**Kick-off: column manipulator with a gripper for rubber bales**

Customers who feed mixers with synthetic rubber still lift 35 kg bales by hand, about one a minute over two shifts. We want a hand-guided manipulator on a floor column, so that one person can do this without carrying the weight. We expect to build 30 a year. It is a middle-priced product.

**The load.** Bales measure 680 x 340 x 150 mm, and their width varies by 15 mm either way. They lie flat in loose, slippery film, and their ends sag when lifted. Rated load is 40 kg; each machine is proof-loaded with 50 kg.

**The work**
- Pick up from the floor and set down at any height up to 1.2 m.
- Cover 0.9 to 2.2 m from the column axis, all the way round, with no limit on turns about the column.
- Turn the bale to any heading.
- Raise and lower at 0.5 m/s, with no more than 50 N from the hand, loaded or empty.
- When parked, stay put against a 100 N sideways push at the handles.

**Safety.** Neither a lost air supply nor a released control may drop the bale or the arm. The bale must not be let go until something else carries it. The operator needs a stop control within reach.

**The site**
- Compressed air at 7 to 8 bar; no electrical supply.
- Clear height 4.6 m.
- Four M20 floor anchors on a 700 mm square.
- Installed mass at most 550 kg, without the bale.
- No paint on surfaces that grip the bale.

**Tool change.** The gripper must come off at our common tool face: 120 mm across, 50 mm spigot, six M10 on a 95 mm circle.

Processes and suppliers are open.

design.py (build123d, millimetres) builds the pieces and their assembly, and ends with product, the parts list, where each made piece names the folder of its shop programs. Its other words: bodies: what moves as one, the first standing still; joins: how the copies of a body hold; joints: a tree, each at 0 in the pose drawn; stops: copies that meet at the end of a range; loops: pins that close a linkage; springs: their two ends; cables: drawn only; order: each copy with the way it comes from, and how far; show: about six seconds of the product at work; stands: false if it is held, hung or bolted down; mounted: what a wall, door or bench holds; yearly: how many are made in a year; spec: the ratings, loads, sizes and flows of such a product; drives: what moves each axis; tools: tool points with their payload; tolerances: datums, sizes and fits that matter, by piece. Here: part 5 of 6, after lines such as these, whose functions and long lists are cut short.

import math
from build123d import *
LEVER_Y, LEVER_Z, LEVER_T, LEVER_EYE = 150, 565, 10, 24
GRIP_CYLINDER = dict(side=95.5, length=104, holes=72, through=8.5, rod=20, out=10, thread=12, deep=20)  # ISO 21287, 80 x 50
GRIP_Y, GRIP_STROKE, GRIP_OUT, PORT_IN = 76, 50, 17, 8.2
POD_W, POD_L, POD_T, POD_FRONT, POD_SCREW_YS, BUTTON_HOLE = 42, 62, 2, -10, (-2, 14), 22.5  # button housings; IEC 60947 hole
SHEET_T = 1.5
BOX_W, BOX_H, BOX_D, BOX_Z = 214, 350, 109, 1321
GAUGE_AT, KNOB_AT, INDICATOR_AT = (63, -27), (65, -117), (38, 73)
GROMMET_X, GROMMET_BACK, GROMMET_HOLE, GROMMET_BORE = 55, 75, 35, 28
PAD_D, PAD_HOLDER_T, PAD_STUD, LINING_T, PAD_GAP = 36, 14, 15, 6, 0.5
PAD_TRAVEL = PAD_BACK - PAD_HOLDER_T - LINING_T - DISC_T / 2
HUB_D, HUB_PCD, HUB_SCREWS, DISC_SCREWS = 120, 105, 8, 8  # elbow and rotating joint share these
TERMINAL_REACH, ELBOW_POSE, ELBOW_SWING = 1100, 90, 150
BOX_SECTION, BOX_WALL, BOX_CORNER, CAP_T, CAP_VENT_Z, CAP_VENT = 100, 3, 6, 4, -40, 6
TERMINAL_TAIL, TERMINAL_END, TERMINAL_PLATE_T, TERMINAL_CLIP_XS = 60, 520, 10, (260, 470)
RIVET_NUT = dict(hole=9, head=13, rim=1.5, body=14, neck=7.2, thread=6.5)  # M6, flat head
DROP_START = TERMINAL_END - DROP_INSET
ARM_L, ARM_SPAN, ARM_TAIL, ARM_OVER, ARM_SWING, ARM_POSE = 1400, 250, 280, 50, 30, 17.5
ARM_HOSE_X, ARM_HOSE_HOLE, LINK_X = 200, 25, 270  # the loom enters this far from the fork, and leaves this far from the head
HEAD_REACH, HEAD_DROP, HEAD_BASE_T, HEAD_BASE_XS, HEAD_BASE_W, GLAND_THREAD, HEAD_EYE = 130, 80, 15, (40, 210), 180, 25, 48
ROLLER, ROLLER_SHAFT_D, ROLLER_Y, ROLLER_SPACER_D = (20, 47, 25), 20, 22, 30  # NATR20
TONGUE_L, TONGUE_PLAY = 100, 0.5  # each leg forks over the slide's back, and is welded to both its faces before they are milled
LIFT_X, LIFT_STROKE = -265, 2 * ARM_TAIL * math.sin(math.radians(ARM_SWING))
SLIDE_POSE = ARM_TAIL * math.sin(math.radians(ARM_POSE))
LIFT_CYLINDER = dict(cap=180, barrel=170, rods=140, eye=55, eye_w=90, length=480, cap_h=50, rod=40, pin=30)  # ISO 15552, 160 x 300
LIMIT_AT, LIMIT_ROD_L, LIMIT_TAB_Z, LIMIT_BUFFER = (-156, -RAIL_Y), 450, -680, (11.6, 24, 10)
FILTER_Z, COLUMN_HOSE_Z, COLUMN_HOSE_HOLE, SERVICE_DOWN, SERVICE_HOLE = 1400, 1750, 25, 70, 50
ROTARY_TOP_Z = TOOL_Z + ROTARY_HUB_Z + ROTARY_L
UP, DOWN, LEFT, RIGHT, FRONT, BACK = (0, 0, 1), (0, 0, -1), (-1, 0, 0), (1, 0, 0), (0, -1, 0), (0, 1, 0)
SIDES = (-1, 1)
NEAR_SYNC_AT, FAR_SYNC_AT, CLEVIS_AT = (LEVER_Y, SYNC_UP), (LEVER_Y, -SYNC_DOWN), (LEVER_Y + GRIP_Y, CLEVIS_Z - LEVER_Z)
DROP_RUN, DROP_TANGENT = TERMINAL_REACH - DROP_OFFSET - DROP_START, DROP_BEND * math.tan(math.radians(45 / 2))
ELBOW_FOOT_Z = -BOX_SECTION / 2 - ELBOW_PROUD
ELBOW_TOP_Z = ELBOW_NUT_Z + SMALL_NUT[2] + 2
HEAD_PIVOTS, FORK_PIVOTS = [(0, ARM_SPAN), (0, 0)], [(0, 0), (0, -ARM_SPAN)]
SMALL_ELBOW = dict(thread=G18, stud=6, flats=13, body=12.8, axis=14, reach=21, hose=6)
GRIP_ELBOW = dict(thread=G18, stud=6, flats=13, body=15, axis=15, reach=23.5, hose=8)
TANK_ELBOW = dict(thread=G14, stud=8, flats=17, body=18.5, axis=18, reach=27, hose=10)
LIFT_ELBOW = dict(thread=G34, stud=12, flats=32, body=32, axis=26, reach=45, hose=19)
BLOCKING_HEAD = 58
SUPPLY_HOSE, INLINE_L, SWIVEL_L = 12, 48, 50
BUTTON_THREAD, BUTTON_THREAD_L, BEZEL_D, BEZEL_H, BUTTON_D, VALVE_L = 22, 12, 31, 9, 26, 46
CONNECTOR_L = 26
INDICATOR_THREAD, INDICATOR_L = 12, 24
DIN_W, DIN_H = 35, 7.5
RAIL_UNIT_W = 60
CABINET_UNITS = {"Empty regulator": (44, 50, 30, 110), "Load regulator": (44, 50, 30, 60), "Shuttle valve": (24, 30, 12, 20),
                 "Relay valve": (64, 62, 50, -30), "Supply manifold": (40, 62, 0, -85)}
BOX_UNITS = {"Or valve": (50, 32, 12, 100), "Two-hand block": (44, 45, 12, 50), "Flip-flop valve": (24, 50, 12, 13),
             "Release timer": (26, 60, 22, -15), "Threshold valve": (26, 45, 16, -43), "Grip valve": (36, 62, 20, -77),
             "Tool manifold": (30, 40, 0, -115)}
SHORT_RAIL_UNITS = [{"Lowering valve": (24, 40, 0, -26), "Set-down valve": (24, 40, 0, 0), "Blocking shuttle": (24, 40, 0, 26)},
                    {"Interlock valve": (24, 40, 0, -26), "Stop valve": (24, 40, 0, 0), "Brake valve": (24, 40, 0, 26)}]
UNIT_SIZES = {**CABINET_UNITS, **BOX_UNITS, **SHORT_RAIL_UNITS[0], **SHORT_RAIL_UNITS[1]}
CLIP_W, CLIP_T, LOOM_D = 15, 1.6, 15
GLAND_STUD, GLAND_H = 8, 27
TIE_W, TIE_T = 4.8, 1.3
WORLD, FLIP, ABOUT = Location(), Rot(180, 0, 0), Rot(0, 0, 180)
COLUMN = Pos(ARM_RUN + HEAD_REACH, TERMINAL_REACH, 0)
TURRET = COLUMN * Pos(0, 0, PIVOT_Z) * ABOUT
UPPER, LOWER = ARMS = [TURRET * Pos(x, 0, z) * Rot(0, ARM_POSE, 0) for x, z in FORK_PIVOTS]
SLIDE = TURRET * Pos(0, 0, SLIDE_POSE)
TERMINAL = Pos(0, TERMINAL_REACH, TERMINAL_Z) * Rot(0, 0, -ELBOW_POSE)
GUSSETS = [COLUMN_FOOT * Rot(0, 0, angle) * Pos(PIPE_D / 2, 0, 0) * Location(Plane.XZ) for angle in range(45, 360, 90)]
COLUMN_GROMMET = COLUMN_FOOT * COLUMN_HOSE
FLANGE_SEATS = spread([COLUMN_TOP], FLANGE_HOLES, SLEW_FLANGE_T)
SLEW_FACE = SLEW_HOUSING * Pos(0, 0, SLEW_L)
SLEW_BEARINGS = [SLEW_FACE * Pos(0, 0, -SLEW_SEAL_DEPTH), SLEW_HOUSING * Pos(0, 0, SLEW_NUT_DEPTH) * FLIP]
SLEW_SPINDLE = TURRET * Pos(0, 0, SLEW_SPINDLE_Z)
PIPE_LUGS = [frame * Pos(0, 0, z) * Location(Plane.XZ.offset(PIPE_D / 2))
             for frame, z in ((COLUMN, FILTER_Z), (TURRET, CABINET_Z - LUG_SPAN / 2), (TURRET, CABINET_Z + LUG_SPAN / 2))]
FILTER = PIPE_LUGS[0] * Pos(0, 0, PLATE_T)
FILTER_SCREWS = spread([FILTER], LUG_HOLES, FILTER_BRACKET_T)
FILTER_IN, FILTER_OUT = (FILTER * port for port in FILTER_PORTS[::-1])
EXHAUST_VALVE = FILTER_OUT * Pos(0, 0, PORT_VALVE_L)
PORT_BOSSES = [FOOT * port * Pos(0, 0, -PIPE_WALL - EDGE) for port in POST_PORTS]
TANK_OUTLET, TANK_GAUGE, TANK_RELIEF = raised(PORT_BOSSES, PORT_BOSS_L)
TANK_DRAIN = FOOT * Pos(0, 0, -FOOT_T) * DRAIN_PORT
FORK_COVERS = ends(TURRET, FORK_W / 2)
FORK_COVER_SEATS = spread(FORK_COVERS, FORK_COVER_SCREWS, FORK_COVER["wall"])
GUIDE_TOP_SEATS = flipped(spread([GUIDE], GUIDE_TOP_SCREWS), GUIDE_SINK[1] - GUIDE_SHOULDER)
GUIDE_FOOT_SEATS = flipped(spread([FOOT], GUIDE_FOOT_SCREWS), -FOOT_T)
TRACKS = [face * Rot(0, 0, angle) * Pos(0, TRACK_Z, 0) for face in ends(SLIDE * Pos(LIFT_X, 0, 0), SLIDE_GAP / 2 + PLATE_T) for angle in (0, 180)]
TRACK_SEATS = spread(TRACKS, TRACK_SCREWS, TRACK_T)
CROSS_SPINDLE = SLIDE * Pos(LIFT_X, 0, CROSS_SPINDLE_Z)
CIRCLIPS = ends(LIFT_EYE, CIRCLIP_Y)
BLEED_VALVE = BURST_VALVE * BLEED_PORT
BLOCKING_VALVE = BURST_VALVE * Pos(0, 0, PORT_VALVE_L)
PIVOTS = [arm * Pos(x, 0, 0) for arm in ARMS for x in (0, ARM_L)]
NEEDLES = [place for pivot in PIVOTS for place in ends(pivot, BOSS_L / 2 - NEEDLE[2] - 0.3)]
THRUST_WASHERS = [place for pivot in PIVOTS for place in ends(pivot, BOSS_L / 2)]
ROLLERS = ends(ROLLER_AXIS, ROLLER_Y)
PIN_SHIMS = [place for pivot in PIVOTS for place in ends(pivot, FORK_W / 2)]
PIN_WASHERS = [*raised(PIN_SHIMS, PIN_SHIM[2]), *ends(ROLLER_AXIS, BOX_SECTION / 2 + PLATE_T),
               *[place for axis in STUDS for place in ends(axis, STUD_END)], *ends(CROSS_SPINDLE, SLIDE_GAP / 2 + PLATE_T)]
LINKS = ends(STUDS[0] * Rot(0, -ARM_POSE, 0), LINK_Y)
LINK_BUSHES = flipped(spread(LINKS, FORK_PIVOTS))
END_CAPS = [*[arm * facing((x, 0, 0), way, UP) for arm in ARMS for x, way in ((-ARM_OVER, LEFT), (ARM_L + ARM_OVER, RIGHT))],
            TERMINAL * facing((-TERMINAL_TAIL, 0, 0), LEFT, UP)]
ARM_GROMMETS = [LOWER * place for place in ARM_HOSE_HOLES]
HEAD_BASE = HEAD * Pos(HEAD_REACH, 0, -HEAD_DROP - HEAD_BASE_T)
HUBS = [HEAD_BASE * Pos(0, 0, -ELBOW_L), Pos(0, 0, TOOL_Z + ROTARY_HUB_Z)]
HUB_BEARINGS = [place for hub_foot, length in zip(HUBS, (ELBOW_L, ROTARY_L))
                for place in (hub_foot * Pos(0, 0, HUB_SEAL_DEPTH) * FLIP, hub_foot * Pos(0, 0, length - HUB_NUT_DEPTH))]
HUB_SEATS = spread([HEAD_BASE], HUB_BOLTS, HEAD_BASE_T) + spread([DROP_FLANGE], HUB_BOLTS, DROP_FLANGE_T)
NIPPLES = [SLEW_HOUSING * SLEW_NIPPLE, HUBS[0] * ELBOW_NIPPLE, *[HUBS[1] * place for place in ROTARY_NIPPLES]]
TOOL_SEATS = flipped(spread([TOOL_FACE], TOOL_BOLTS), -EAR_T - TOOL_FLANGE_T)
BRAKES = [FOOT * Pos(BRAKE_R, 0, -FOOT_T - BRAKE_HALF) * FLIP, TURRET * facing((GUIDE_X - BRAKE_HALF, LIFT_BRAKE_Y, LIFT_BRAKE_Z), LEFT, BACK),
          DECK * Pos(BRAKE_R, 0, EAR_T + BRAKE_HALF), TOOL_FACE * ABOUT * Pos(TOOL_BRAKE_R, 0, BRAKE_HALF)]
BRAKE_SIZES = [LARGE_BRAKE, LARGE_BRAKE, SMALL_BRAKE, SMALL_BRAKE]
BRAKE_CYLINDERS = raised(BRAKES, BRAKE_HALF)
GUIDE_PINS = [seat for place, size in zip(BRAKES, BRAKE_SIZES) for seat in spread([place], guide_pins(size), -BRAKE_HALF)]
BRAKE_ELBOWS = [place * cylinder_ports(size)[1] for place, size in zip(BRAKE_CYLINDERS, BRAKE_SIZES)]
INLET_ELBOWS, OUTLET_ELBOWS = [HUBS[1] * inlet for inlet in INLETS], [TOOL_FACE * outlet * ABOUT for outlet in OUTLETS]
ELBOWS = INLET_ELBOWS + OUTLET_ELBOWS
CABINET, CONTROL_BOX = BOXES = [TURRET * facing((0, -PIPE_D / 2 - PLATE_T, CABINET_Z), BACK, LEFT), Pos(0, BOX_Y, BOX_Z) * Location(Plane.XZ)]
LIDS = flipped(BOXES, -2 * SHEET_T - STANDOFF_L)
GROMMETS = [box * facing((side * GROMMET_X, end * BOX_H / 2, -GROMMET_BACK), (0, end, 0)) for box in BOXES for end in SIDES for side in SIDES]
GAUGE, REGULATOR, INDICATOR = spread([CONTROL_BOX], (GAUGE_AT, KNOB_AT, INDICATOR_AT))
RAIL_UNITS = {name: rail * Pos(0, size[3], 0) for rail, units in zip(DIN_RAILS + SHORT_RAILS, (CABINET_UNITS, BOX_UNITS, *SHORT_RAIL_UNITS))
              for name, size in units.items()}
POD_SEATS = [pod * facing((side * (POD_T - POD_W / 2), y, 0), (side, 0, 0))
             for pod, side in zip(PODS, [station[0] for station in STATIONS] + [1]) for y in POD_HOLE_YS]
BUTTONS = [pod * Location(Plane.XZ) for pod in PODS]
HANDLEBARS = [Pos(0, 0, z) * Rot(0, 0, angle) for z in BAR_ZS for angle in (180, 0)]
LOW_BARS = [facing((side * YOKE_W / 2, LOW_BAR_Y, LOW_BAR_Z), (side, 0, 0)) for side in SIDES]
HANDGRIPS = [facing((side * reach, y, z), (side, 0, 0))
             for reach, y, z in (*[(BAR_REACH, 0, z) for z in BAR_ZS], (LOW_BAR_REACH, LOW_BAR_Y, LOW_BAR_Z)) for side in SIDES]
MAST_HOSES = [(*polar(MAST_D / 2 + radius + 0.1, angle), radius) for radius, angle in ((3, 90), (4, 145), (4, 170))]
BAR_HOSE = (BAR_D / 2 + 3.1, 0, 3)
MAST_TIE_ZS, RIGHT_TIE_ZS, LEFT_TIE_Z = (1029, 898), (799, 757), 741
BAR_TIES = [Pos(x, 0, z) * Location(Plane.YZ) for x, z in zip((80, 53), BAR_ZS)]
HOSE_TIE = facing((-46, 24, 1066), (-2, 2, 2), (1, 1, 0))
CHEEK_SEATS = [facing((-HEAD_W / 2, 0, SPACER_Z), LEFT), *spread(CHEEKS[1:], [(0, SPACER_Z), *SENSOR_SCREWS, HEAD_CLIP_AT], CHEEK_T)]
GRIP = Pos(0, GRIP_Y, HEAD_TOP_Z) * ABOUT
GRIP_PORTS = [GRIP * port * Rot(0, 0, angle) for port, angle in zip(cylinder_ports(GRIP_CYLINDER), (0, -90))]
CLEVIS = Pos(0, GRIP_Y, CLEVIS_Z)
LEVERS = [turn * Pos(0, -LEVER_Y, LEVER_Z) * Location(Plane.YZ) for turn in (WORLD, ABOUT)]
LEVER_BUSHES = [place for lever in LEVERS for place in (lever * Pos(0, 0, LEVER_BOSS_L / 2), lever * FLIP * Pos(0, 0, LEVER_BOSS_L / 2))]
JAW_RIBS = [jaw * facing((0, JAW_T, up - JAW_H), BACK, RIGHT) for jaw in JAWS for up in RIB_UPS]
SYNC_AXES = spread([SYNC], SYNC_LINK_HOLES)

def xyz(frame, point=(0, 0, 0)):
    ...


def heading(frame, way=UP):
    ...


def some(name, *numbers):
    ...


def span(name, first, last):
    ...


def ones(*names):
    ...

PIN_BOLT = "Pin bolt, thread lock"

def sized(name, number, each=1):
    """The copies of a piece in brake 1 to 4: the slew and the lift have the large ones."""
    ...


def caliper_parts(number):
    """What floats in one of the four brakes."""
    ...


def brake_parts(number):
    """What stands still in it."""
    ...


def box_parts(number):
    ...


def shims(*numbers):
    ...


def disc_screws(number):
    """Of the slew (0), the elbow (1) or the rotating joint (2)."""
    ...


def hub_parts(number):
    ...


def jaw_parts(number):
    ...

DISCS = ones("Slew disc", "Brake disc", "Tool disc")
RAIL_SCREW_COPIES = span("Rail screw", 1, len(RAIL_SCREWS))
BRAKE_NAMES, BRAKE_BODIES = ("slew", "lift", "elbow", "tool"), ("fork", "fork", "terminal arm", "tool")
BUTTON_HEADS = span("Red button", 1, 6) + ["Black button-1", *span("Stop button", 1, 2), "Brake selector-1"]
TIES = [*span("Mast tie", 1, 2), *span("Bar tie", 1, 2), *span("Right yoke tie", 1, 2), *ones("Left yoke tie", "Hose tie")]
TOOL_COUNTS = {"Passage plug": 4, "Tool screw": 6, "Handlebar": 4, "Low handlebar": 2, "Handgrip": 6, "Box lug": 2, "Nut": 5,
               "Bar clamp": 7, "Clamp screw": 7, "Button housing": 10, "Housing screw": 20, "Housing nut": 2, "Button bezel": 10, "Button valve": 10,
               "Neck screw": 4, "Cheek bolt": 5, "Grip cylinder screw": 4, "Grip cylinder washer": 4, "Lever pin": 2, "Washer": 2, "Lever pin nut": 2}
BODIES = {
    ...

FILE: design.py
    "terminal arm": [*ones("Elbow spindle", "Terminal box", "Tail deck", "Stop anvil", "Tube plate", "Drop tube", "Drop flange",
                           "Rotary housing", "Hub nut"),
                     *[copy for name in ("Hub bearing inner ring", "Rivet nut", "Loom clip", "Loom clip screw") for copy in span(name, 1, 2)],
                     "End cap-5", *span("Push-in elbow", 1, 4), *span("O-ring", 1, 5), *span("Grease nipple", 3, 4), *hub_parts(2), *brake_parts(3)],
    # the sensor's plunger stands pushed in by the bale, and springs out without it
    "tool": [*ones("Rotary shaft", "Brake arm", "Mast flange", "Mast", "Yoke", "Control box", "Gauge case", "Gauge dial", "Gauge pointer",
                   "Gauge connector", "Grip regulator", "Regulator nut", "Regulator knob", "Grip indicator", "Indicator nut", "Neck", "Head top",
                   "Left cheek", "Right cheek", "Cheek spacer", "Head cover", "Bale sensor valve", "Bale sensor plunger", "Sensor hose clip",
                   "Grip cylinder", "Grip cylinder cap", "Grip elbow", "Piloted check valve", *BOX_UNITS),
             *[copy for name, count in TOOL_COUNTS.items() for copy in span(name, 1, count)],
             "Hub nut-2", *span("Hub bearing inner ring", 3, 4), *span("Push-in elbow", 5, 8), *span("Cover screw", 9, 10),
             *BUTTON_HEADS, *TIES, *brake_parts(4), *box_parts(2),
             "Rubber bale-1"],
    "grip piston": [*ones("Grip piston rod", "Clevis"), "Link pin-3", "Link pin nut-3"],
    "slide block": ["Slide block-1"],
    "near jaw": ["Near lever-1", *jaw_parts(1)],
    "far jaw": ["Far lever-1", *jaw_parts(2)],
    "sync link": [copy for name in ("Sync link", "Link pin", "Link shim", "Link pin nut") for copy in span(name, 1, 2)],
    **{f"{name} caliper": caliper_parts(number) for number, name in enumerate(BRAKE_NAMES, 1)},
    **{f"{name} pad": [*sized("Brake piston rod", number), f"Pad holder-{number}", f"Brake lining-{number}"]
       for number, name in enumerate(BRAKE_NAMES, 1)},
}


def joined(kind, piece, *others):
    return [[other, piece, kind] for other in others]


def matched(kind, these, those):
    return [[this, that, kind] for this, that in zip(these, those)]


def twice(names):
    return [name for name in names for _ in SIDES]


JOINS = [
    *joined("weld", "Base plate-1", "Column-1", *span("Gusset", 1, 4)),
    *joined("weld", "Column-1", "Column flange-1", "Pipe lug-1", *span("Gusset", 1, 4)),
    *joined("weld", "Slew housing-1", "Slew flange-1"),
    *joined("weld", "Fork foot-1", *ones("Slew spindle", "Reservoir post"), *span("Cylinder lug", 1, 2)),
    *joined("weld", "Fork table-1", "Reservoir post-1", *span("Upright", 1, 2)),
    *joined("weld", "Reservoir post-1", *span("Pipe lug", 2, 3), *span("Port boss", 1, 3)),
    *joined("weld", "Slide back-1", *span("Slide plate", 1, 2), "Limit tab-1"),
    *joined("weld", "Slide plate-1", "Limit tab-1"),
    *joined("weld", "Upper arm-1", *span("Pivot boss", 1, 2), *span("End cap", 1, 2), *span("Tail plate", 1, 2), "Link stud-1"),
    *joined("weld", "Lower arm-1", *span("Pivot boss", 3, 4), *span("End cap", 3, 4), "Link stud-2"),
    *joined("weld", "Head base-1", *span("Head plate", 1, 2)),
    *joined("weld", "Terminal box-1", *ones("Elbow spindle", "Tail deck", "Tube plate"), "End cap-5"),
    *joined("weld", "Tail deck-1", *ones("Elbow spindle", "Stop anvil")),
    *joined("weld", "Drop tube-1", *ones("Tube plate", "Drop flange")),
    *joined("weld", "Mast-1", *ones("Mast flange", "Yoke", "Neck"), *span("Handlebar", 1, 4), *span("Box lug", 1, 2)),
    *joined("weld", "Yoke-1", *span("Low handlebar", 1, 2)),
    *joined("weld", "Head top-1", *ones("Left cheek", "Right cheek")),
    *matched("weld", span("Lever boss", 1, 2) + span("Foot plate", 1, 2), 2 * ones("Near lever", "Far lever")),
    *matched("weld", span("Keeper", 1, 4) + span("Jaw rib", 1, 4), 2 * twice(span("Jaw", 1, 2))),
    *matched("weld", span("Top hat rail", 1, 2) + span("Short top hat rail", 1, 2), 2 * ones("Cabinet", "Control box")),
    *joined("press", "Slew housing-1", "Slew seal-1", *span("Slew bearing outer ring", 1, 2)),
    *matched("press", span("Hub bearing outer ring", 1, 4), twice(ones("Elbow housing", "Rotary housing"))),
    *matched("press", span("Hub seal", 1, 2), ones("Elbow housing", "Rotary housing")),
    *matched("press", span("Needle bearing cup", 1, 8), twice(span("Pivot boss", 1, 4))),
    *matched("press", span("Link bush", 1, 4), twice(span("Link", 1, 2))),
    *matched("press", span("Lever bush", 1, 4), twice(span("Lever boss", 1, 2))),
    *matched("press", span("Sync bush", 1, 2), ones("Near lever", "Far lever")),
    *matched("press", span("Handgrip", 1, 6), span("Handlebar", 1, 4) + span("Low handlebar", 1, 2)),
    *joined("press", "Rotary housing-1", *span("O-ring", 1, 5)),
    *joined("press", "Stop pin-1", "Elbow stop buffer-1"),
    *joined("press", "Limit rod-1", *span("Limit buffer", 1, 2)),
    # the button heads push or turn in their bezels, the knob turns and the pointer swings, each inside its bought unit
    *matched("press", BUTTON_HEADS, span("Button bezel", 1, 10)),
    *matched("press", ones("Regulator knob", "Gauge pointer", "Gauge dial"), ones("Grip regulator", "Gauge dial", "Gauge case")),
    *joined("crimp", "Terminal box-1", *span("Rivet nut", 1, 2)),
    *matched("glue", span("Brake lining", 1, 8), span("Pad holder", 1, 4) + span("Pad adjuster", 1, 4)),
    *matched("glue", span("Lid gasket", 1, 2), span("Lid", 1, 2)),
    *matched("clamp", span("Bar clamp", 1, 7), [*span("Handlebar", 1, 4), *span("Low handlebar", 1, 2), "Handlebar-1"]),
    *joined("clamp", "Top hat rail-1", *ones(*CABINET_UNITS)),
    *joined("clamp", "Top hat rail-2", *ones(*BOX_UNITS)),
    *[join for number, units in enumerate(SHORT_RAIL_UNITS, 1) for join in joined("clamp", f"Short top hat rail-{number}", *ones(*units))],
    *matched("tie", TIES, [*twice(["Mast-1"]), *some("Handlebar", 2, 4), *3 * ["Yoke-1"]]),
]


def joint(name, kind, on, moves, frame, axis, limits=None, **more):
    return {"name": name, "type": kind, "on": on, "moves": moves, "at": xyz(frame), "axis": heading(frame, axis),
            **({"range": limits} if limits else {}), **more}


def loop(first, second, frame, axis, **more):
    return {"between": [first, second], "at": xyz(frame), "axis": heading(frame, axis), **more}


LIFT_RANGE = [round(SLIDE_POSE + side * LIFT_STROKE / 2, 2) for side in SIDES]
ELBOW_RANGE = [side * ELBOW_SWING - ELBOW_POSE for side in SIDES]
GRIP_RANGE = [-GRIP_OUT, GRIP_STROKE - GRIP_OUT]
BRAKE_RANGE = [0, PAD_TRAVEL + PAD_GAP]  # the piston's pad meets the disc, and then draws the caliper's pad up to it
# slew, elbow and tool rotation are pushed by hand, and parked by their brakes
JOINTS = [
    joint("slew", "hinge", "column", "fork", SLEW_FACE, UP, holds_by="hand"),
    joint("lift", "slide", "fork", "slide", CROSS_SPINDLE, DOWN, LIFT_RANGE),
    joint("upper pivot", "hinge", "fork", "upper arm", PIVOTS[0], FRONT),
    joint("lower pivot", "hinge", "fork", "lower arm", PIVOTS[2], FRONT),
    joint("head pivot", "hinge", "upper arm", "head", PIVOTS[1], FRONT),
    *[joint(f"{side} link", "hinge", "upper arm", f"{side} link", place, UP) for side, place in zip(("left", "right"), LINKS)],
    *[joint(f"{side} roller", "hinge", "upper arm", f"{side} roller", place, UP) for side, place in zip(("left", "right"), ROLLERS)],
    joint("elbow", "hinge", "head", "terminal arm", HUBS[0], UP, ELBOW_RANGE, holds_by="hand"),
    joint("tool rotation", "hinge", "terminal arm", "tool", HUBS[1], UP, holds_by="hand"),
    joint("grip", "slide", "tool", "grip piston", GRIP, DOWN, GRIP_RANGE),
    joint("near jaw", "hinge", "tool", "near jaw", LEVERS[0], UP),
    joint("slide block", "slide", "near jaw", "slide block", CLEVIS, BACK),
    joint("far jaw", "hinge", "tool", "far jaw", LEVERS[1], UP),
    joint("sync link", "hinge", "near jaw", "sync link", SYNC_AXES[0], UP),
    *[joint(f"{name} caliper", "slide", body, f"{name} caliper", pin, UP, [0, PAD_GAP])
      for name, body, pin in zip(BRAKE_NAMES, BRAKE_BODIES, GUIDE_PINS[::2])],
    *[joint(f"{name} brake", "slide", f"{name} caliper", f"{name} pad", place, DOWN, BRAKE_RANGE, after={f"{name} caliper": PAD_GAP})
      for name, place in zip(BRAKE_NAMES, BRAKE_CYLINDERS)],
]
LOOPS = [
    # the right roller runs in its slot in the same way, and takes half of the load
    loop("slide", "left roller", ROLLERS[0] * Pos(0, 0, ROLLER[2] / 2), UP, type="slot", along=heading(SLIDE, RIGHT)),
    loop("lower arm", "head", PIVOTS[3], FRONT),
    *[loop("lower arm", f"{side} link", place * Pos(FORK_PIVOTS[1]), UP) for side, place in zip(("left", "right"), LINKS)],
    loop("slide block", "grip piston", CLEVIS, RIGHT),
    loop("far jaw", "sync link", SYNC_AXES[1], UP),
]


def piston_force(bore, bar, rod=0):
    return round(bar / 10 * math.pi / 4 * (bore**2 - rod**2))


WORK_BAR, SUPPLY_BAR, PAYLOAD = 6, 8, 40
JAW_FORCE, SQUEEZE_Z = 1200, 350  # the least that a plate must press, in newtons, and the height at which it does
FULL_JAW_FORCE = round(piston_force(80, SUPPLY_BAR, GRIP_CYLINDER["rod"]) * CLEVIS_AT[0] / 2 / (LEVER_Z - SQUEEZE_Z))
DRIVES = [
    # without air the blocking valve in the cylinder's port holds the arm, and the spring brake adds 3 kN: one and a half times the payload
    {"joint": "lift", "by": ones("Lift cylinder", "Lift piston rod"), "rated": piston_force(160, WORK_BAR, LIFT_CYLINDER["rod"]),
     "peak": piston_force(160, SUPPLY_BAR, LIFT_CYLINDER["rod"]), "speed": 100, "brake": True},
    {"joint": "grip", "by": ones("Grip cylinder", "Grip piston rod"), "rated": piston_force(80, WORK_BAR, GRIP_CYLINDER["rod"]),
     "peak": piston_force(80, SUPPLY_BAR, GRIP_CYLINDER["rod"]), "speed": 40},
    *[{"joint": f"{name} brake", "by": sized("Brake cylinder", number) + sized("Brake piston rod", number), "rated": size["push"],
       "peak": size["push"], "speed": 10} for number, (name, size) in enumerate(zip(BRAKE_NAMES, BRAKE_SIZES), 1)],
]


# ---------------------------------------------------------------- order of assembly
def first(*names):
    return [{"put": list(names)}]


def put(names, way, travel, frame=WORLD):
    return [{"put": [names] if isinstance(names, str) else names, "from": heading(frame, way), "travel": travel}]


def inserted(name, places, travel, *numbers, way=UP, along=()):
    """Copies that each come in along their own axis; those with a common direction go in one step."""
    steps = {}
    for number in numbers or range(1, len(places) + 1):
        steps.setdefault(tuple(heading(places[number - 1], way)), []).extend(f"{piece}-{number}" for piece in (name, *along))
    return [{"put": names, "from": list(direction), "travel": travel} for direction, names in steps.items()]


def lifted_aside(name, places, start, lift, aside):
    """A circle of screws under something that overhangs them: each half comes in from its own side."""
    middle = sum(place.position.X for place in places) / len(places)
    return [{"put": [f"{name}-{number}" for number, place in enumerate(places, start) if side * (place.position.X - middle) > 0],
             "path": [[lift * value for value in heading(places[0])], [side * aside, 0, 0]]} for side in SIDES]


def group(name, *steps):
    return [{"group": name, "steps": [step for part in steps for step in part]}]


def bolted_ends(*numbers):
    shimmed = [step for number, shim in zip(numbers, shims(*numbers)) for step in put(shim, UP, 20, PIN_SHIMS[number - 1])]
    return shimmed + inserted("Pin washer", PIN_WASHERS, 40, *numbers) + inserted(PIN_BOLT, PIN_WASHERS, 40, *numbers)


def brake_steps(number):
    """The cylinder is given air, to draw its rod back, while the caliper goes over the disc."""
    brake, fixed, both = BRAKES[number - 1], number + 4, (2 * number - 1, 2 * number)
    return [*group(f"fixed pad {number}", first(f"Pad adjuster-{number}"), put(f"Brake lining-{fixed}", UP, 20, brake)),
            *group(f"brake piston {number}", first(*sized("Brake cylinder", number), *sized("Brake piston rod", number)),
                   put(f"Pad holder-{number}", DOWN, 30, brake),
                   put(f"Brake lining-{number}", DOWN, 20, brake), inserted("Quick exhaust elbow", BRAKE_ELBOWS, 20, number)),
            *group(f"brake {number}", first(*sized("Caliper", number)), put(f"@fixed pad {number}", UP, 90, brake),
                   put(f"Pad lock nut-{number}", DOWN, 20, brake),
                   put(f"@brake piston {number}", UP, 50, brake), put(sized("Brake cylinder screw", number, 4), UP, 120, brake)),
            *put(f"@brake {number}", RIGHT, 150, brake), *put(some("Caliper spring", *both), UP, 120, brake),
            *put(some("Caliper pin", *both), UP, 120, brake)]


def arm_steps(number, name, *extra):
    arm, pivots, needles = ARMS[number - 1], (2 * number - 1, 2 * number), range(4 * number - 3, 4 * number + 1)
    return group(name, first(f"{name.capitalize()}-1"), put(some("Pivot boss", *pivots) + some("Link stud", number), FRONT, 200, arm),
                 inserted("End cap", END_CAPS, 20, *pivots), *extra,
                 inserted("Needle bearing cup", NEEDLES, 30, *needles, along=["Needle bearing needles"]),
                 inserted("Thrust washer", THRUST_WASHERS, 20, *needles))


def link_steps(number):
    return [*group(f"link {number}", first(f"Link-{number}"), inserted("Link bush", LINK_BUSHES, 20, 2 * number - 1, 2 * number)),
            *put(f"@link {number}", UP, 40, LINKS[number - 1])]


def hub_steps(number, name, before=(), after=()):
    return group(name, first(f"{name.capitalize()}-1"), before,
                 inserted("Hub bearing outer ring", HUB_BEARINGS, 70, 2 * number - 1, 2 * number, along=["Hub bearing inner ring"]),
                 put(f"Hub seal-{number}", DOWN, 30), put(DISCS[number], DOWN, 30), put(disc_screws(number), DOWN, 30), after)


def box_steps(number, name, units, *extra):
    box, fours = BOXES[number - 1], range(4 * number - 3, 4 * number + 1)
    return [*group(name, first(f"{name.capitalize()}-1"), put([f"Top hat rail-{number}", f"Short top hat rail-{number}"], DOWN, 130, box),
                   put(ones(*units, *SHORT_RAIL_UNITS[number - 1]), DOWN, 130, box), inserted("Grommet", GROMMETS, 20, *fours), *extra),
            *put(f"@{name}", DOWN, 150, box), *put(some("Standoff", *fours), DOWN, 150, box)]


def lid_steps(number):
    lid = LIDS[number - 1]
    return [*group(f"lid {number}", first(f"Lid-{number}"), put(f"Lid gasket-{number}", DOWN, 30, lid)),
            *put(f"@lid {number}", UP, 40, lid), *put(span("Lid screw", 4 * number - 3, 4 * number), UP, 30, lid)]


def button_steps(*numbers, nuts=()):
    screws = [step for number in numbers for seat in [POD_SEATS[2 * number - 1]]
              for step in [{"put": span("Housing screw", 2 * number - 1, 2 * number),
                            "path": [[14 * v for v in heading(seat)], [0, POD_L, 0]]}]]
    return [*put(some("Button housing", *numbers), FRONT, 100), *screws, *nuts, *put(some("Button bezel", *numbers), FRONT, 30),
            *put([BUTTON_HEADS[number - 1] for number in numbers], FRONT, 20), *put(some("Button valve", *numbers), BACK, 70)]


def lever_steps(number, name, way):
    lever = LEVERS[number - 1]
    return [*group(name, first(f"{name.capitalize()}-1"), put(f"Lever boss-{number}", UP, 100, lever), put(f"Foot plate-{number}", DOWN, 30),
                   inserted("Lever bush", LEVER_BUSHES, 30, 2 * number - 1, 2 * number), put(f"Sync bush-{number}", UP, 20, lever)),
            *put(f"@{name}", way, 200)]


def jaw_steps(number):
    fours, both = range(4 * number - 3, 4 * number + 1), (2 * number - 1, 2 * number)
    return [*group(f"jaw {number}", first(f"Jaw-{number}"), put(some("Keeper", *both), UP, 20), inserted("Jaw rib", JAW_RIBS, 20, *both),
                   put(f"Jaw stop screw-{number}", UP, 20)),
            *put(f"@jaw {number}", DOWN, 60),
            *put(some("Foot bolt", *fours), DOWN, 40), *put(some("Foot washer", *fours), UP, 20), *put(some("Foot nut", *fours), UP, 20)]


# A housing takes its cups, its loose inner rings, its seal and its disc on the bench; the spindle then slides through them, with its thread taped.
# Thread lock goes on pin bolts, caliper pins, pad holders, clevis, the piston rod's screw, and the disc, hub, stop, tool and neck screws.
# The base is shimmed until the arm stays where it is left, and the guide plate until a dial gauge finds no twist in the rails.
# Clevis and pad holders are screwed home by turning the piston rods, and the O-rings are greased and folded into their grooves
ORDER = [
    # column and air inlet
    *first("Base plate-1"),
    *put("Column-1", UP, 50),
    *inserted("Gusset", GUSSETS, 50, way=BACK),
    *put("Column flange-1", UP, 50),
    *inserted("Pipe lug", PIPE_LUGS, 30, 1),
    *put(span("Anchor", 1, 4), UP, 200),
    *put(span("Anchor washer", 1, 4), UP, 50),
    *put(span("Anchor nut", 1, 4), UP, 50),
    *put("Column grommet-1", UP, 20, COLUMN_GROMMET),
    *group("air inlet",
           first("Filter regulator-1"),
           put("Inlet fitting-1", UP, 30, FILTER_IN),
           put("Check valve-1", UP, 30, FILTER_OUT),
           put("Exhaust valve-1", UP, 30, FILTER_OUT)),
    *put("@air inlet", UP, 50, FILTER),
    *inserted("Filter screw", FILTER_SCREWS, 90),

    # fork and slew
    *group("fork",
           first("Fork foot-1"),
           put("Slew spindle-1", DOWN, 60),
           put("Reservoir post-1", UP, 40),
           inserted("Port boss", PORT_BOSSES, 20),
           put("Fork table-1", UP, 30),
           put(span("Upright", 1, 2) + span("Cylinder lug", 1, 2), UP, 30),
           inserted("Pipe lug", PIPE_LUGS, 30, 2, 3),
           put("Guide plate-1", LEFT, 30, TURRET),
           inserted("Guide top screw", GUIDE_TOP_SEATS, 40),
           inserted("Guide foot screw", GUIDE_FOOT_SEATS, 50)),
    *group("slew",
           first("Slew housing-1"),
           put("Slew flange-1", DOWN, 120),
           inserted("Slew bearing outer ring", SLEW_BEARINGS, 70, along=["Slew bearing inner ring"]),
           put("Slew seal-1", UP, 30),
           put("Slew disc-1", UP, 30),
           put(disc_screws(0), UP, 30),
           put("@fork", UP, 320),
           inserted("Grease nipple", NIPPLES, 20, 1),
           put("Grease ring-1", DOWN, 40),
           put("Slew nut-1", DOWN, 40),
           put(ones("Swivel stem", "Swivel body"), DOWN, 30)),
    *put("@slew", UP, 200),
    *lifted_aside("Flange washer", FLANGE_SEATS, 1, 10, 200),
    *lifted_aside("Flange bolt", FLANGE_SEATS, 1, 55, 200),
    *put("Reservoir elbow-1", UP, 30, TANK_OUTLET),
    *put(ones("Reservoir gauge", "Safety valve"), UP, 30, TANK_GAUGE),
    *put("Drain valve-1", UP, 30, TANK_DRAIN),
    *brake_steps(1),

    # slide and lift cylinder
    *put(span("Rail", 1, 2), LEFT, 40, TURRET),
    *put(RAIL_SCREW_COPIES, LEFT, 40, TURRET),
    *put(span("Carriage", 1, 4), UP, 400),
    *put("Limit rod-1", UP, 60),
    *[step for copy in (*span("Limit nut", 1, 3), *ones("Limit washer", "Limit buffer")) for step in put(copy, UP, LIMIT_ROD_L)],
    *group("slide",
           first("Slide back-1"),
           put(span("Slide plate", 1, 2), UP, TONGUE_L + 20),
           put("Limit tab-1", LEFT, 30, TURRET),
           inserted("Track strip", TRACKS, 30),
           inserted("Track screw", TRACK_SEATS, 30),
           put("Cross spindle-1", FRONT, 100, TURRET),
           bolted_ends(15, 16)),
    *put("@slide", UP, 800),
    *put(span("Carriage washer", 1, 16), LEFT, 30, TURRET),
    *put(span("Carriage screw", 1, 16), LEFT, 30, TURRET),
    *[step for copy in ("Limit buffer-2", "Limit washer-2", *span("Limit nut", 4, 5)) for step in put(copy, UP, 60)],
    *brake_steps(2),
    *put(ones("Lift cylinder", "Lift piston rod"), LEFT, 250, TURRET),
    *put("Cylinder pin-1", FRONT, 150, TURRET),
    *inserted("Circlip", CIRCLIPS, 20),
    *put("Piston rod screw-1", UP, 250),
    *put(ones("Hose-burst valve", "Lift silencer"), FRONT, 30, TURRET),
    *put("Bleed valve-1", UP, 20, BLEED_VALVE),
    *put("Blocking valve-1", FRONT, 30, TURRET),

    # parallelogram and cabinet
    *arm_steps(2, "lower arm", inserted("Arm grommet", ARM_GROMMETS, 20)),
    *put("@lower arm", RIGHT, 250, TURRET),
    *put("Pivot pin-3", FRONT, 200, TURRET),
    *bolted_ends(5, 6),
    *inserted("Roller inner ring", ROLLERS, 60, along=["Roller outer ring"]),
    *put("Roller spacer-1", UP, 120),
    *inserted("Roller shim", ROLLERS, 20),
    *arm_steps(1, "upper arm", put("Tail plate-1", FRONT, 40, UPPER), put("Tail plate-2", BACK, 40, UPPER)),
    *put("@upper arm", UP, 300),
    *put(ones("Pivot pin", "Roller shaft"), FRONT, 200, TURRET),
    *bolted_ends(1, 2, 9, 10),
    *link_steps(1),
    *link_steps(2),
    *bolted_ends(11, 12, 13, 14),
    *inserted("Fork cover", FORK_COVERS, 50),
    *inserted("Cover screw", FORK_COVER_SEATS, 40),
    *box_steps(1, "cabinet", CABINET_UNITS),
    *lid_steps(1),

    # elbow and terminal arm
    *group("stop", first("Stop pin-1"), put("Elbow stop buffer-1", UP, 30)),
    *hub_steps(1, "elbow housing", after=[*inserted("Grease nipple", NIPPLES, 20, 2), *put("@stop", DOWN, 30), *put("Stop washer-1", UP, 20),
                                          *put("Stop screw-1", UP, 50)]),
    *group("head", first("Head base-1"), put(span("Head plate", 1, 2), UP, 30), put("Loom gland-1", UP, 30)),
    *group("terminal arm",
           first("Terminal box-1"),
           put("Tail deck-1", UP, 30),
           put("Stop anvil-1", UP, 30),
           put("Elbow spindle-1", UP, 140),
           inserted("End cap", END_CAPS, 20, 5),
           put("Tube plate-1", RIGHT, 30, TERMINAL),
           put("Drop tube-1", RIGHT, 60, TERMINAL),
           put("Drop flange-1", DOWN, 30),
           put(span("Rivet nut", 1, 2), DOWN, 30),
           put(span("Loom clip", 1, 2), DOWN, 30),
           put(span("Loom clip screw", 1, 2), DOWN, 30),
           put("@elbow housing", UP, 170),
           put("Hub nut-1", UP, 40),
           brake_steps(3),
           put("@head", UP, 40),
           put(span("Hub screw", 1, 8), UP, 50)),
    *put("@terminal arm", RIGHT, 250, TURRET),
    *put(some("Pivot pin", 2, 4), FRONT, 200, TURRET),
    *bolted_ends(3, 4, 7, 8),

    # rotating joint
    *hub_steps(2, "rotary housing", put(span("O-ring", 1, 5), DOWN, 150), inserted("Grease nipple", NIPPLES, 20, 3, 4)),
    *group("rotating joint",
           first("Rotary shaft-1"),
           put(span("Passage plug", 1, 4), DOWN, 30),
           inserted("Push-in elbow", ELBOWS, 20, 5, 6, 7, 8),
           put("@rotary housing", UP, 200),
           put("Hub nut-2", UP, 40),
           inserted("Push-in elbow", ELBOWS, 20, 1, 2, 3, 4)),
    *put("@rotating joint", DOWN, 60),
    *lifted_aside("Hub screw", HUB_SEATS[HUB_SCREWS:], HUB_SCREWS + 1, 40, 200),

    # tool
    *group("jaw head", first("Head top-1"), put(ones("Left cheek", "Right cheek"), DOWN, 30)),
    *group("tool",
           first("Mast-1"),
           put("Mast flange-1", UP, 60),
           inserted("Handlebar", HANDLEBARS, 30, way=RIGHT),
           put("Yoke-1", DOWN, 160),
           inserted("Low handlebar", LOW_BARS, 30),
           put("Neck-1", DOWN, 110),
           put(span("Box lug", 1, 2), BACK, 30),
           put("@jaw head", DOWN, 40),
           put(span("Neck screw", 1, 4), DOWN, 180),
           put(ones("Grip cylinder", "Grip cylinder cap", "Grip piston rod"), UP, 40),
           put(span("Grip cylinder washer", 1, 4), UP, 20),
           put(span("Grip cylinder screw", 1, 4), UP, 130),
           put(ones("Grip elbow", "Piloted check valve"), LEFT, 30),
           put("Sensor hose clip-1", FRONT, 150),
           put("Cheek bolt-5", RIGHT, 30),
           put("Nut-5", LEFT, 20),
           group("linkage",
                 first("Sync link-1"),
                 lever_steps(2, "far lever", BACK),
                 lever_steps(1, "near lever", UP),
                 put("Sync link-2", RIGHT, 30),
                 put("Slide block-1", RIGHT, 30),
                 put("Clevis-1", UP, 60),
                 put(span("Link pin", 1, 3), RIGHT, 60),
                 put(span("Link shim", 1, 2), LEFT, 30),
                 put(span("Link pin nut", 1, 3), LEFT, 30)),
           put("@linkage", DOWN, 200),
           put(span("Lever pin", 1, 2), RIGHT, 150),
           put(span("Washer", 1, 2), LEFT, 30),
           put(span("Lever pin nut", 1, 2), LEFT, 30),
           put(ones("Bale sensor valve", "Bale sensor plunger"), DOWN, 80),
           put("Cheek spacer-1", DOWN, 40),
           inserted("Cheek bolt", CHEEK_SEATS, 30, 1, 2, 3, 4),
           jaw_steps(1),
           jaw_steps(2),
           put("Head cover-1", UP, 30),
           put(span("Cover screw", 9, 10), UP, 30),
           put("Bar clamp-7", LEFT, 230),
           put(some("Bar clamp", 1, 3, 5), LEFT, 200),
           put(some("Bar clamp", 2, 4, 6), RIGHT, 200),
           put(span("Clamp screw", 1, 7), UP, 40),
           button_steps(1, 2, 3, 4, 5, 6, 7, 8, 9),
           inserted("Handgrip", HANDGRIPS, 140),
           box_steps(2, "control box", BOX_UNITS,
                     put(ones("Gauge case", "Gauge dial", "Gauge pointer", "Grip indicator"), FRONT, 40),
                     put(ones("Gauge connector", "Grip regulator", "Indicator nut"), BACK, 130),
                     put("Regulator nut-1", FRONT, 40),
                     put("Regulator knob-1", FRONT, 30),
                     button_steps(10, nuts=put(span("Housing nut", 1, 2), LEFT, 15))),
           put(span("Nut", 1, 4), FRONT, 40),
           lid_steps(2),
           put("Brake arm-1", UP, 30)),
    *put("@tool", DOWN, 60),
    *lifted_aside("Tool screw", TOOL_SEATS, 1, 45, 350),
    *brake_steps(4),
    *[{"put": [tie], "in_place": "tied"} for tie in TIES],
    *put("Rubber bale-1", RIGHT, 600),
]

# ---------------------------------------------------------------- air lines
def via(body, frame, *stations):
    """Stations of a hose, each a point and the way that it runs there."""
    return [[body, xyz(frame, point), heading(frame, way)] for point, way in stations]


def back(stations):
    return [[body, point, [-value for value in way]] for body, point, way in stations[::-1]]


def hose(diameter, *legs):
    return {"d": diameter, "finish": "black rubber", "through": [station for leg in legs for station in leg]}


def from_elbow(body, place, size=SMALL_ELBOW):
    return via(body, place, ((size["reach"], 0, size["axis"]), RIGHT))


def from_button(number):
    return via("tool", BUTTONS[number - 1], ((0, 0, -POD_T - VALVE_L), DOWN))


def unit_box(name):
    """A valve's body, its box, and the middle of its foot there."""
    body, box = ("fork", CABINET) if name in {**CABINET_UNITS, **SHORT_RAIL_UNITS[0]} else ("tool", CONTROL_BOX)
    return body, box, (box.inverse() * RAIL_UNITS[name]).position


def from_side(name, along, depth):
    """Out of a valve's side, toward the middle of its box."""
    body, box, foot = unit_box(name)
    way = -math.copysign(1, foot.X)
    return via(body, box, ((foot.X + way * RAIL_UNIT_W / 2, foot.Y + along, -depth), (way, 0, 0)))


def from_end(name, end, across, depth):
    body, box, foot = unit_box(name)
    return via(body, box, ((foot.X + across, foot.Y + end * UNIT_SIZES[name][0] / 2, -depth), (0, end, 0)))


def from_top(name, across):
    body, box, foot = unit_box(name)
    return via(body, box, ((foot.X + across, foot.Y, foot.Z - DIN_H - UNIT_SIZES[name][1]), DOWN))


def out_of(box, side, end, across=0, deeper=0):
    """Out through the grommet on this side of a box's top (1) or bottom (-1)."""
    return via("fork" if box is CABINET else "tool", box,
               *[((side * GROMMET_X + across, end * (BOX_H / 2 + out), -GROMMET_BACK - deeper), (0, end, 0)) for out in (-5, 4)])


def on_tool(*stations):
    return via("tool", WORLD, *stations)


def in_cabinet(*stations):
    return via("fork", CABINET, *stations)


def in_box(*stations):
    return via("tool", CONTROL_BOX, *stations)


def tied(round_, *heights):
    return on_tool(*[((*round_[:2], z + step), DOWN) for z in heights for step in (TIE_W, -TIE_W)])


def through_tie(tie, offset=BAR_HOSE[0]):
    return via("tool", tie, *[((offset, 0, step), DOWN) for step in (TIE_W, -TIE_W)])


LOOM_END = (0, 74, ROTARY_TOP_Z + 90)
LOOM_LOW = -BOX_SECTION / 2 - RIVET_NUT["rim"] - CLIP_T - LOOM_D / 2
SLEEVES = [((14, 24, 1625), DOWN), ((-2, 26, 1625), DOWN)]
LOW_SPLIT = on_tool(((0, 30, 860), (0, 1, -2)))
LOOM_START = in_cabinet(((-GROMMET_X - 4, 162, -GROMMET_BACK - 4), FRONT))
POWER_SPLIT, BRAKE_SPLIT = (in_box(((GROMMET_X + side * 6.2, 155, -GROMMET_BACK), FRONT)) for side in SIDES[::-1])
BRAKE_TEE = in_cabinet(((20, 70, -85), FRONT))
ELBOW_TEE = via("terminal arm", TERMINAL, ((60, 0, -125), (-2, 1, 0)))
TOOL_TEE = ((-30, 40, 1660), (2, -1, -3))
LOOM_OVER_STUD = 34
# Supply: unlubricated air, 8 bar, up to 100 normal litres a cycle; nothing is electric.
#   12 mm  filter-regulator > check valve > lockable exhaust valve > swivel > spindle > reservoir post, with its gauge, safety valve and drain.
#          The exhaust valve vents all but the lift and grip cylinders, which stay shut at their ports: lower the arm before it is serviced
#   10 mm  reservoir > supply manifold > relay valve; the empty or the load regulator pilots the relay through the shuttle valve
#   19 mm  relay valve > blocking valve > hose-burst valve > lift cylinder; both valves are screwed into its port
#          The bleed valve in the hose-burst valve's side empties the cylinder for service, once the arm is down on its stop
#   15 mm  loom of four 6 mm lines, cabinet > lower arm > elbow spindle > rotating joint > two 12 mm sleeves > control box:
#          SUPPLY    supply manifold > stop valve > tool manifold and brake valve. Fed ahead of it, two stop buttons in series hold it open
#          RUN       brake valve > the four brake cylinders, lowering valve and set-down valve. The black button or the selector vents it
#          LOAD      threshold valve > load regulator and blocking shuttle
#          SET-DOWN  set-down valve > blocking shuttle and interlock valve: RUN, while the lift cylinder is under 0.3 bar over the empty setting
#          The blocking valve is open only with LOAD or SET-DOWN
#    8 mm  tool manifold > grip regulator > grip valve > grip cylinder; the piloted check valve keeps the jaws shut without air
#    4 mm  left and right red buttons > OR valves > two-hand block > flip-flop, which asks to grip at one press and to release at the next
#    grip: flip-flop > grip valve at once, and > bale sensor (15 mm of stroke) > threshold valve, which at grip pressure gives LOAD and the indicator
#    release: LOAD drops and the blocking valve shuts. The lowering valve lets the bale down at 60 mm/s; only when its support takes the weight
#          does SET-DOWN come, and flip-flop and SET-DOWN > interlock valve > release timer > grip valve open the jaws
#    stop, or a lost supply: the stop valve vents the tool. The jaws stay as they are, the timer resets, the brakes spring on and the lift is blocked
# Each button has a 4 mm line out and one back, drawn together as one 6 mm hose, as are those of the low bar along the mast
CABLES = [
    # column and fork
    hose(SUPPLY_HOSE, via("column", EXHAUST_VALVE, ((0, 0, INLINE_L), UP)),
         via("column", COLUMN, ((-185, -140, FILTER_Z + 10), UP), ((-30, -165, COLUMN_HOSE_Z - 70), (1, 0, 3)), ((0, -100, COLUMN_HOSE_Z), BACK),
             ((0, -70, COLUMN_HOSE_Z), BACK), ((0, 0, COLUMN_HOSE_Z + 70), UP)), via("column", SLEW_SPINDLE, ((0, 0, -SWIVEL_L), UP))),
    hose(10, from_elbow("fork", TANK_OUTLET * ABOUT, TANK_ELBOW), via("fork", TURRET, ((85, -120, -895), (-1, -3, 0))),
         back(from_end("Supply manifold", -1, 11, 60) + out_of(CABINET, -1, -1, -5))),
    hose(10, from_side("Supply manifold", -12, 20), back(from_side("Relay valve", 0, 20))),
    hose(LIFT_ELBOW["hose"], from_side("Relay valve", -14, 58), out_of(CABINET, 1, -1, -4),
         via("fork", TURRET, ((-135, -168, -925), LEFT), ((-220, -163, -840), UP)), back(from_elbow("fork", BLOCKING_VALVE, LIFT_ELBOW))),
    hose(6, from_side("Supply manifold", 0, 34), in_cabinet(((22, 20, -34), BACK)), back(from_side("Empty regulator", 12, 34))),

    hose(6, from_side("Supply manifold", 10, 42), in_cabinet(((12, 0, -42), BACK)), back(from_side("Load regulator", 12, 42))),
    hose(4, from_side("Empty regulator", -10, 25), in_cabinet(((-4, 62, -25), FRONT)), back(from_side("Shuttle valve", 6, 25))),
    hose(4, from_side("Load regulator", 0, 15), back(from_side("Shuttle valve", 0, 15))),
    hose(4, from_side("Shuttle valve", -6, 32), back(from_side("Relay valve", 16, 32))),
    hose(6, LOOM_START, in_cabinet(((-12, 122, -66), (2, -1, 1)), ((33, 20, -26), FRONT)), back(from_side("Supply manifold", -2, 27))),
    hose(6, LOOM_START, in_cabinet(((-28, 112, -64), (1, -1, 0.5)), ((-12, 78, -54), FRONT)), back(from_side("Load regulator", -10, 53))),
    hose(6, LOOM_START, in_cabinet(((-30, 100, -88), (1, -2, 0)), ((18, 42, -78), (2, -1, 0))), back(from_top("Set-down valve", -24))),
    hose(6, LOOM_START, in_cabinet(((-20, 118, -88), (2, -1, 0))), BRAKE_TEE),
    hose(4, BRAKE_TEE, in_cabinet(((48, 38, -88), (2, -1, 0))), back(from_top("Set-down valve", 4))),
    hose(4, BRAKE_TEE, in_cabinet(((30, 15, -80), (1, -1, 0))), back(from_top("Lowering valve", -22))),
    hose(4, from_side("Load regulator", -14, 10), back(from_side("Blocking shuttle", 0, 10))),
    hose(4, from_side("Empty regulator", -18, 14), back(from_side("Set-down valve", 4, 20))),
    hose(4, from_top("Set-down valve", -10), back(from_top("Blocking shuttle", -6))),
    hose(4, from_top("Lowering valve", 14), back(from_top("Set-down valve", 20))),
    hose(6, from_side("Lowering valve", 0, 12), back(from_side("Relay valve", 22, 12))),
    hose(6, from_top("Lowering valve", 0), in_cabinet(((68, -40, -80), FRONT)), out_of(CABINET, 1, -1, 9.5, 3),
         via("fork", TURRET, ((-130, -171, -908), LEFT), ((-200, -166, -840), UP), ((-225, -163, -370), UP), ((-245, -161, -310), LEFT)),
         via("fork", BLOCKING_VALVE, ((-LIFT_ELBOW["body"] / 2, 0, LIFT_ELBOW["axis"]), RIGHT))),
    hose(4, from_top("Blocking shuttle", 24), in_cabinet(((94, 15, -85), FRONT)), out_of(CABINET, 1, -1, 8.5, -5),
         via("fork", TURRET, ((-130, -163, -908), LEFT), ((-202, -158, -840), UP), ((-255, -220, -390), UP)),
         via("fork", BLOCKING_VALVE, ((0, 0, BLOCKING_HEAD), DOWN))),
    hose(6, BRAKE_TEE, in_cabinet(((10, -70, -85), FRONT)), out_of(CABINET, -1, -1, 7),
         via("fork", TURRET, ((115, -180, -965), (1, 0, -1.2)), ((222, -60, -1072), BACK)), back(from_elbow("slew caliper", BRAKE_ELBOWS[0]))),
    hose(6, back(BRAKE_TEE), out_of(CABINET, -1, 1, 9),
         via("fork", TURRET, ((75, -110, -440), (1, 2, 0)), ((112, 0, -440), BACK), ((20, 145, -440), (-2, 1, 0)), ((-170, 215, -440), LEFT),
             ((-250, 221, -505), DOWN)), back(from_elbow("lift caliper", BRAKE_ELBOWS[1]))),

    # along the arms, and through the rotating joint; between the lower arm and the gland the loom stands in a free loop, 490 long
    hose(LOOM_D, back(LOOM_START), out_of(CABINET, -1, 1, -4, 4), via("fork", TURRET, ((125, -165, -425), RIGHT), ((200, -150, -520), DOWN)),
         via("lower arm", LOWER, ((ARM_HOSE_X, 0, -130), UP), ((ARM_HOSE_X, 0, -BOX_SECTION / 2 + 5), UP), ((LINK_X + 15, 0, LOOM_OVER_STUD), RIGHT),
             ((ARM_L - LINK_X, 0, -25), RIGHT), *[((ARM_L - ARM_HOSE_X, 0, BOX_SECTION / 2 + step), UP) for step in (-5, 5)]),
         via("head", HEAD_BASE, ((15, 0, 135), DOWN), ((0, 0, HEAD_BASE_T + GLAND_H + 2), DOWN), ((0, 0, 0), DOWN)),
         via("terminal arm", TERMINAL, ((0, 0, ELBOW_TOP_Z - 60), DOWN), ((0, 0, ELBOW_FOOT_Z - 10), DOWN), ((60, 0, -125), RIGHT),
             *[((x + step, 0, LOOM_LOW), RIGHT) for x in TERMINAL_CLIP_XS for step in (-CLIP_W, CLIP_W)],
             ((DROP_START + DROP_RUN - 30, 0, -48), RIGHT), ((TERMINAL_REACH - 150, 0, -150), (1, 0, -1))),
         via("terminal arm", WORLD, (LOOM_END, DOWN))),
    hose(6, ELBOW_TEE, via("terminal arm", TERMINAL, ((-120, 30, -100), (-3, 0, 1)), ((-235, 30, 50), UP), ((-240, 25, 160), UP)),
         back(from_elbow("elbow caliper", BRAKE_ELBOWS[2]))),
    *[hose(6, via("terminal arm", WORLD, (LOOM_END, DOWN)),
           via("terminal arm", inlet, ((ROTARY_TOP_Z - inlet.position.Z, 0, SMALL_ELBOW["axis"]), LEFT)),
           back(from_elbow("terminal arm", inlet))) for inlet in INLET_ELBOWS],
    *[hose(6, from_elbow("tool", outlet), on_tool(*detour, sleeve)) for outlet, detour, sleeve in zip(
        OUTLET_ELBOWS, ([((-40, 0, 1660), (1, 3, -1))], [TOOL_TEE], [((42, 0, 1660), (-1, 3, -1))], []), twice(SLEEVES[::-1]))],
    hose(6, on_tool((TOOL_TEE[0], LEFT), ((-170, 35, 1665), (-3, 0, 1)), ((-218, 28, 1740), UP), ((-220, 25, 1798), UP)),
         back(from_elbow("tool caliper", BRAKE_ELBOWS[3]))),
    hose(12, on_tool(SLEEVES[0], ((44, 52, 1562), (1, 1.5, -1.3))), back(out_of(CONTROL_BOX, 1, 1, 6.2)), POWER_SPLIT),
    hose(12, on_tool(SLEEVES[1], ((26, 54, 1560), (1, 1.5, -1.3))), back(out_of(CONTROL_BOX, 1, 1, -6.2)), BRAKE_SPLIT),

    # in the control box
    hose(6, POWER_SPLIT, in_box(((92, 60, -80), FRONT)), back(from_top("Stop valve", 22))),
    hose(6, from_top("Stop valve", 8), in_box(((80, -12, -76), FRONT), ((42, -68, -44), (-1, -1, 0.3))), back(from_side("Tool manifold", 8, 42))),
    hose(6, from_top("Stop valve", -24), back(from_top("Brake valve", 8))),
    hose(6, POWER_SPLIT, in_box(((22, 50, -54), (-1, -3, 0))), back(from_side("Threshold valve", 6, 48))),
    hose(6, BRAKE_SPLIT, in_box(((50, 82, -76), FRONT)), back(from_top("Brake valve", -20))),
    hose(6, BRAKE_SPLIT, in_box(((50, 36, -92), FRONT)), back(from_top("Interlock valve", -16))),
    hose(4, from_side("Or valve", -2, 38), back(from_side("Brake valve", 0, 38))),
    hose(8, from_side("Tool manifold", -6, 25), in_box(((KNOB_AT[0] - 20, KNOB_AT[1] - 4, -25), RIGHT))),
    hose(8, in_box(((KNOB_AT[0] - 8, KNOB_AT[1] + 20, -25), BACK)), back(from_side("Grip valve", 8, 25))),
    hose(4, via("tool", GAUGE, ((0, 0, -SHEET_T - CONNECTOR_L), DOWN)), in_box(((KNOB_AT[0] + 14, KNOB_AT[1] + 20, -45), FRONT))),
    hose(4, from_side("Tool manifold", 10, 12), in_box(((24, 0, -10), BACK)), back(from_side("Or valve", 8, 12))),
    hose(4, from_side("Tool manifold", 4, 34), in_box(((20, -50, -36), BACK)), back(from_side("Flip-flop valve", 0, 36))),
    *[hose(4, from_side("Or valve", -21, depth), back(from_side("Two-hand block", 0, depth))) for depth in (13, 19)],
    hose(4, from_side("Two-hand block", -12, 28), back(from_side("Flip-flop valve", -2, 28))),
    hose(4, from_side("Flip-flop valve", 6, 20), back(from_side("Interlock valve", 6, 20))),
    hose(4, from_side("Interlock valve", -6, 20), back(from_side("Release timer", 4, 20))),
    hose(4, from_side("Release timer", -6, 15), back(from_side("Grip valve", 10, 15))),
    hose(4, from_side("Flip-flop valve", -6, 43), in_box(((-2, -30, -34), FRONT)), back(from_side("Grip valve", 12, 36))),
    hose(4, from_side("Grip valve", 0, 32), back(from_side("Threshold valve", -4, 31))),
    hose(4, via("tool", INDICATOR, ((0, 0, -INDICATOR_L), DOWN)), in_box(((30, 10, -30), FRONT)), back(from_side("Threshold valve", 6, 24))),

    # to the buttons
    hose(6, from_button(1), on_tool(((-110, 95, 1525), RIGHT)), back(from_end("Or valve", 1, -15, 33) + out_of(CONTROL_BOX, -1, 1, -6, -4))),
    hose(6, from_button(8), back(from_side("Stop valve", 0, 44) + in_box(((-5, 75, -52), (-1, 3, 0))) + out_of(CONTROL_BOX, -1, 1, 6, -4))),
    # from the upper stop button's lines to those of the low bar, for its twin
    hose(6, in_box(((-5, 75, -52), (1, -3, -1.2)), ((14, 35, -70), (1, -2, -0.3)), ((30, 0, -66), (1, -4, 0)))),
    hose(6, from_button(2), on_tool(((148, 72, 1512), UP), ((122, 42, 1532), (-1, -1, 0))), through_tie(BAR_TIES[0]), on_tool(((48, 45, 1526), BACK)),
         back(from_side("Or valve", 15, 30) + out_of(CONTROL_BOX, 1, 1, 0, -9.8))),
    hose(6, from_button(10), on_tool(((130, 115, 1480), UP), ((95, 112, 1530), LEFT)),
         back(from_side("Or valve", 5, 35) + out_of(CONTROL_BOX, 1, 1, 0, 9.8))),
    hose(6, from_button(3), on_tool(((-105, 100, 1095), RIGHT)), back(out_of(CONTROL_BOX, -1, -1, 0, 9)),
         in_box(((-20, -100, -92), BACK), ((0, 30, -74), BACK)), back(from_side("Or valve", -22, 35))),
    hose(6, from_button(4), on_tool(((105, 105, 1095), LEFT)),
         back(from_side("Or valve", -8, 30) + in_box(((30, 0, -86), FRONT)) + out_of(CONTROL_BOX, 1, -1, 0, 9.8))),
    hose(6, from_side("Or valve", -14, 24), in_box(((30, 0, -66), FRONT)), out_of(CONTROL_BOX, 1, -1, 0, -9.8),
         on_tool(((85, 75, 1116), (1, -1, 0)), ((98, 40, 1118), FRONT)), through_tie(BAR_TIES[1]), on_tool(((22, 22, 1090), (-1, 0, -2))),
         tied(MAST_HOSES[0], *MAST_TIE_ZS), LOW_SPLIT),
    hose(6, LOW_SPLIT, on_tool(((-45, 55, 820), (-2, 1, -2)), ((-105, 95, 750), (-2, 0, -1))), back(from_button(5))),
    hose(6, on_tool(((-105, 95, 750), (-1, 1, -3))), back(from_button(9))),
    hose(6, LOW_SPLIT, on_tool(((56, 46, 800), (1, 0, -3)), ((100, 90, 740), (3, 1, -1))), back(from_button(6))),
    hose(6, LOW_SPLIT, on_tool(((54, 54, 800), (1, 0, -3)), ((62, 60, 720), DOWN), ((105, 92, 665), RIGHT)), back(from_button(7))),

    # to the jaw head
    hose(8, from_end("Grip valve", -1, 16, 60), out_of(CONTROL_BOX, -1, -1, 5, -3), through_tie(HOSE_TIE, 4), tied(MAST_HOSES[1], *MAST_TIE_ZS),
         on_tool(((-42, 50, 838), (-1, 2, -2))), back(from_elbow("tool", GRIP_PORTS[0], GRIP_ELBOW))),
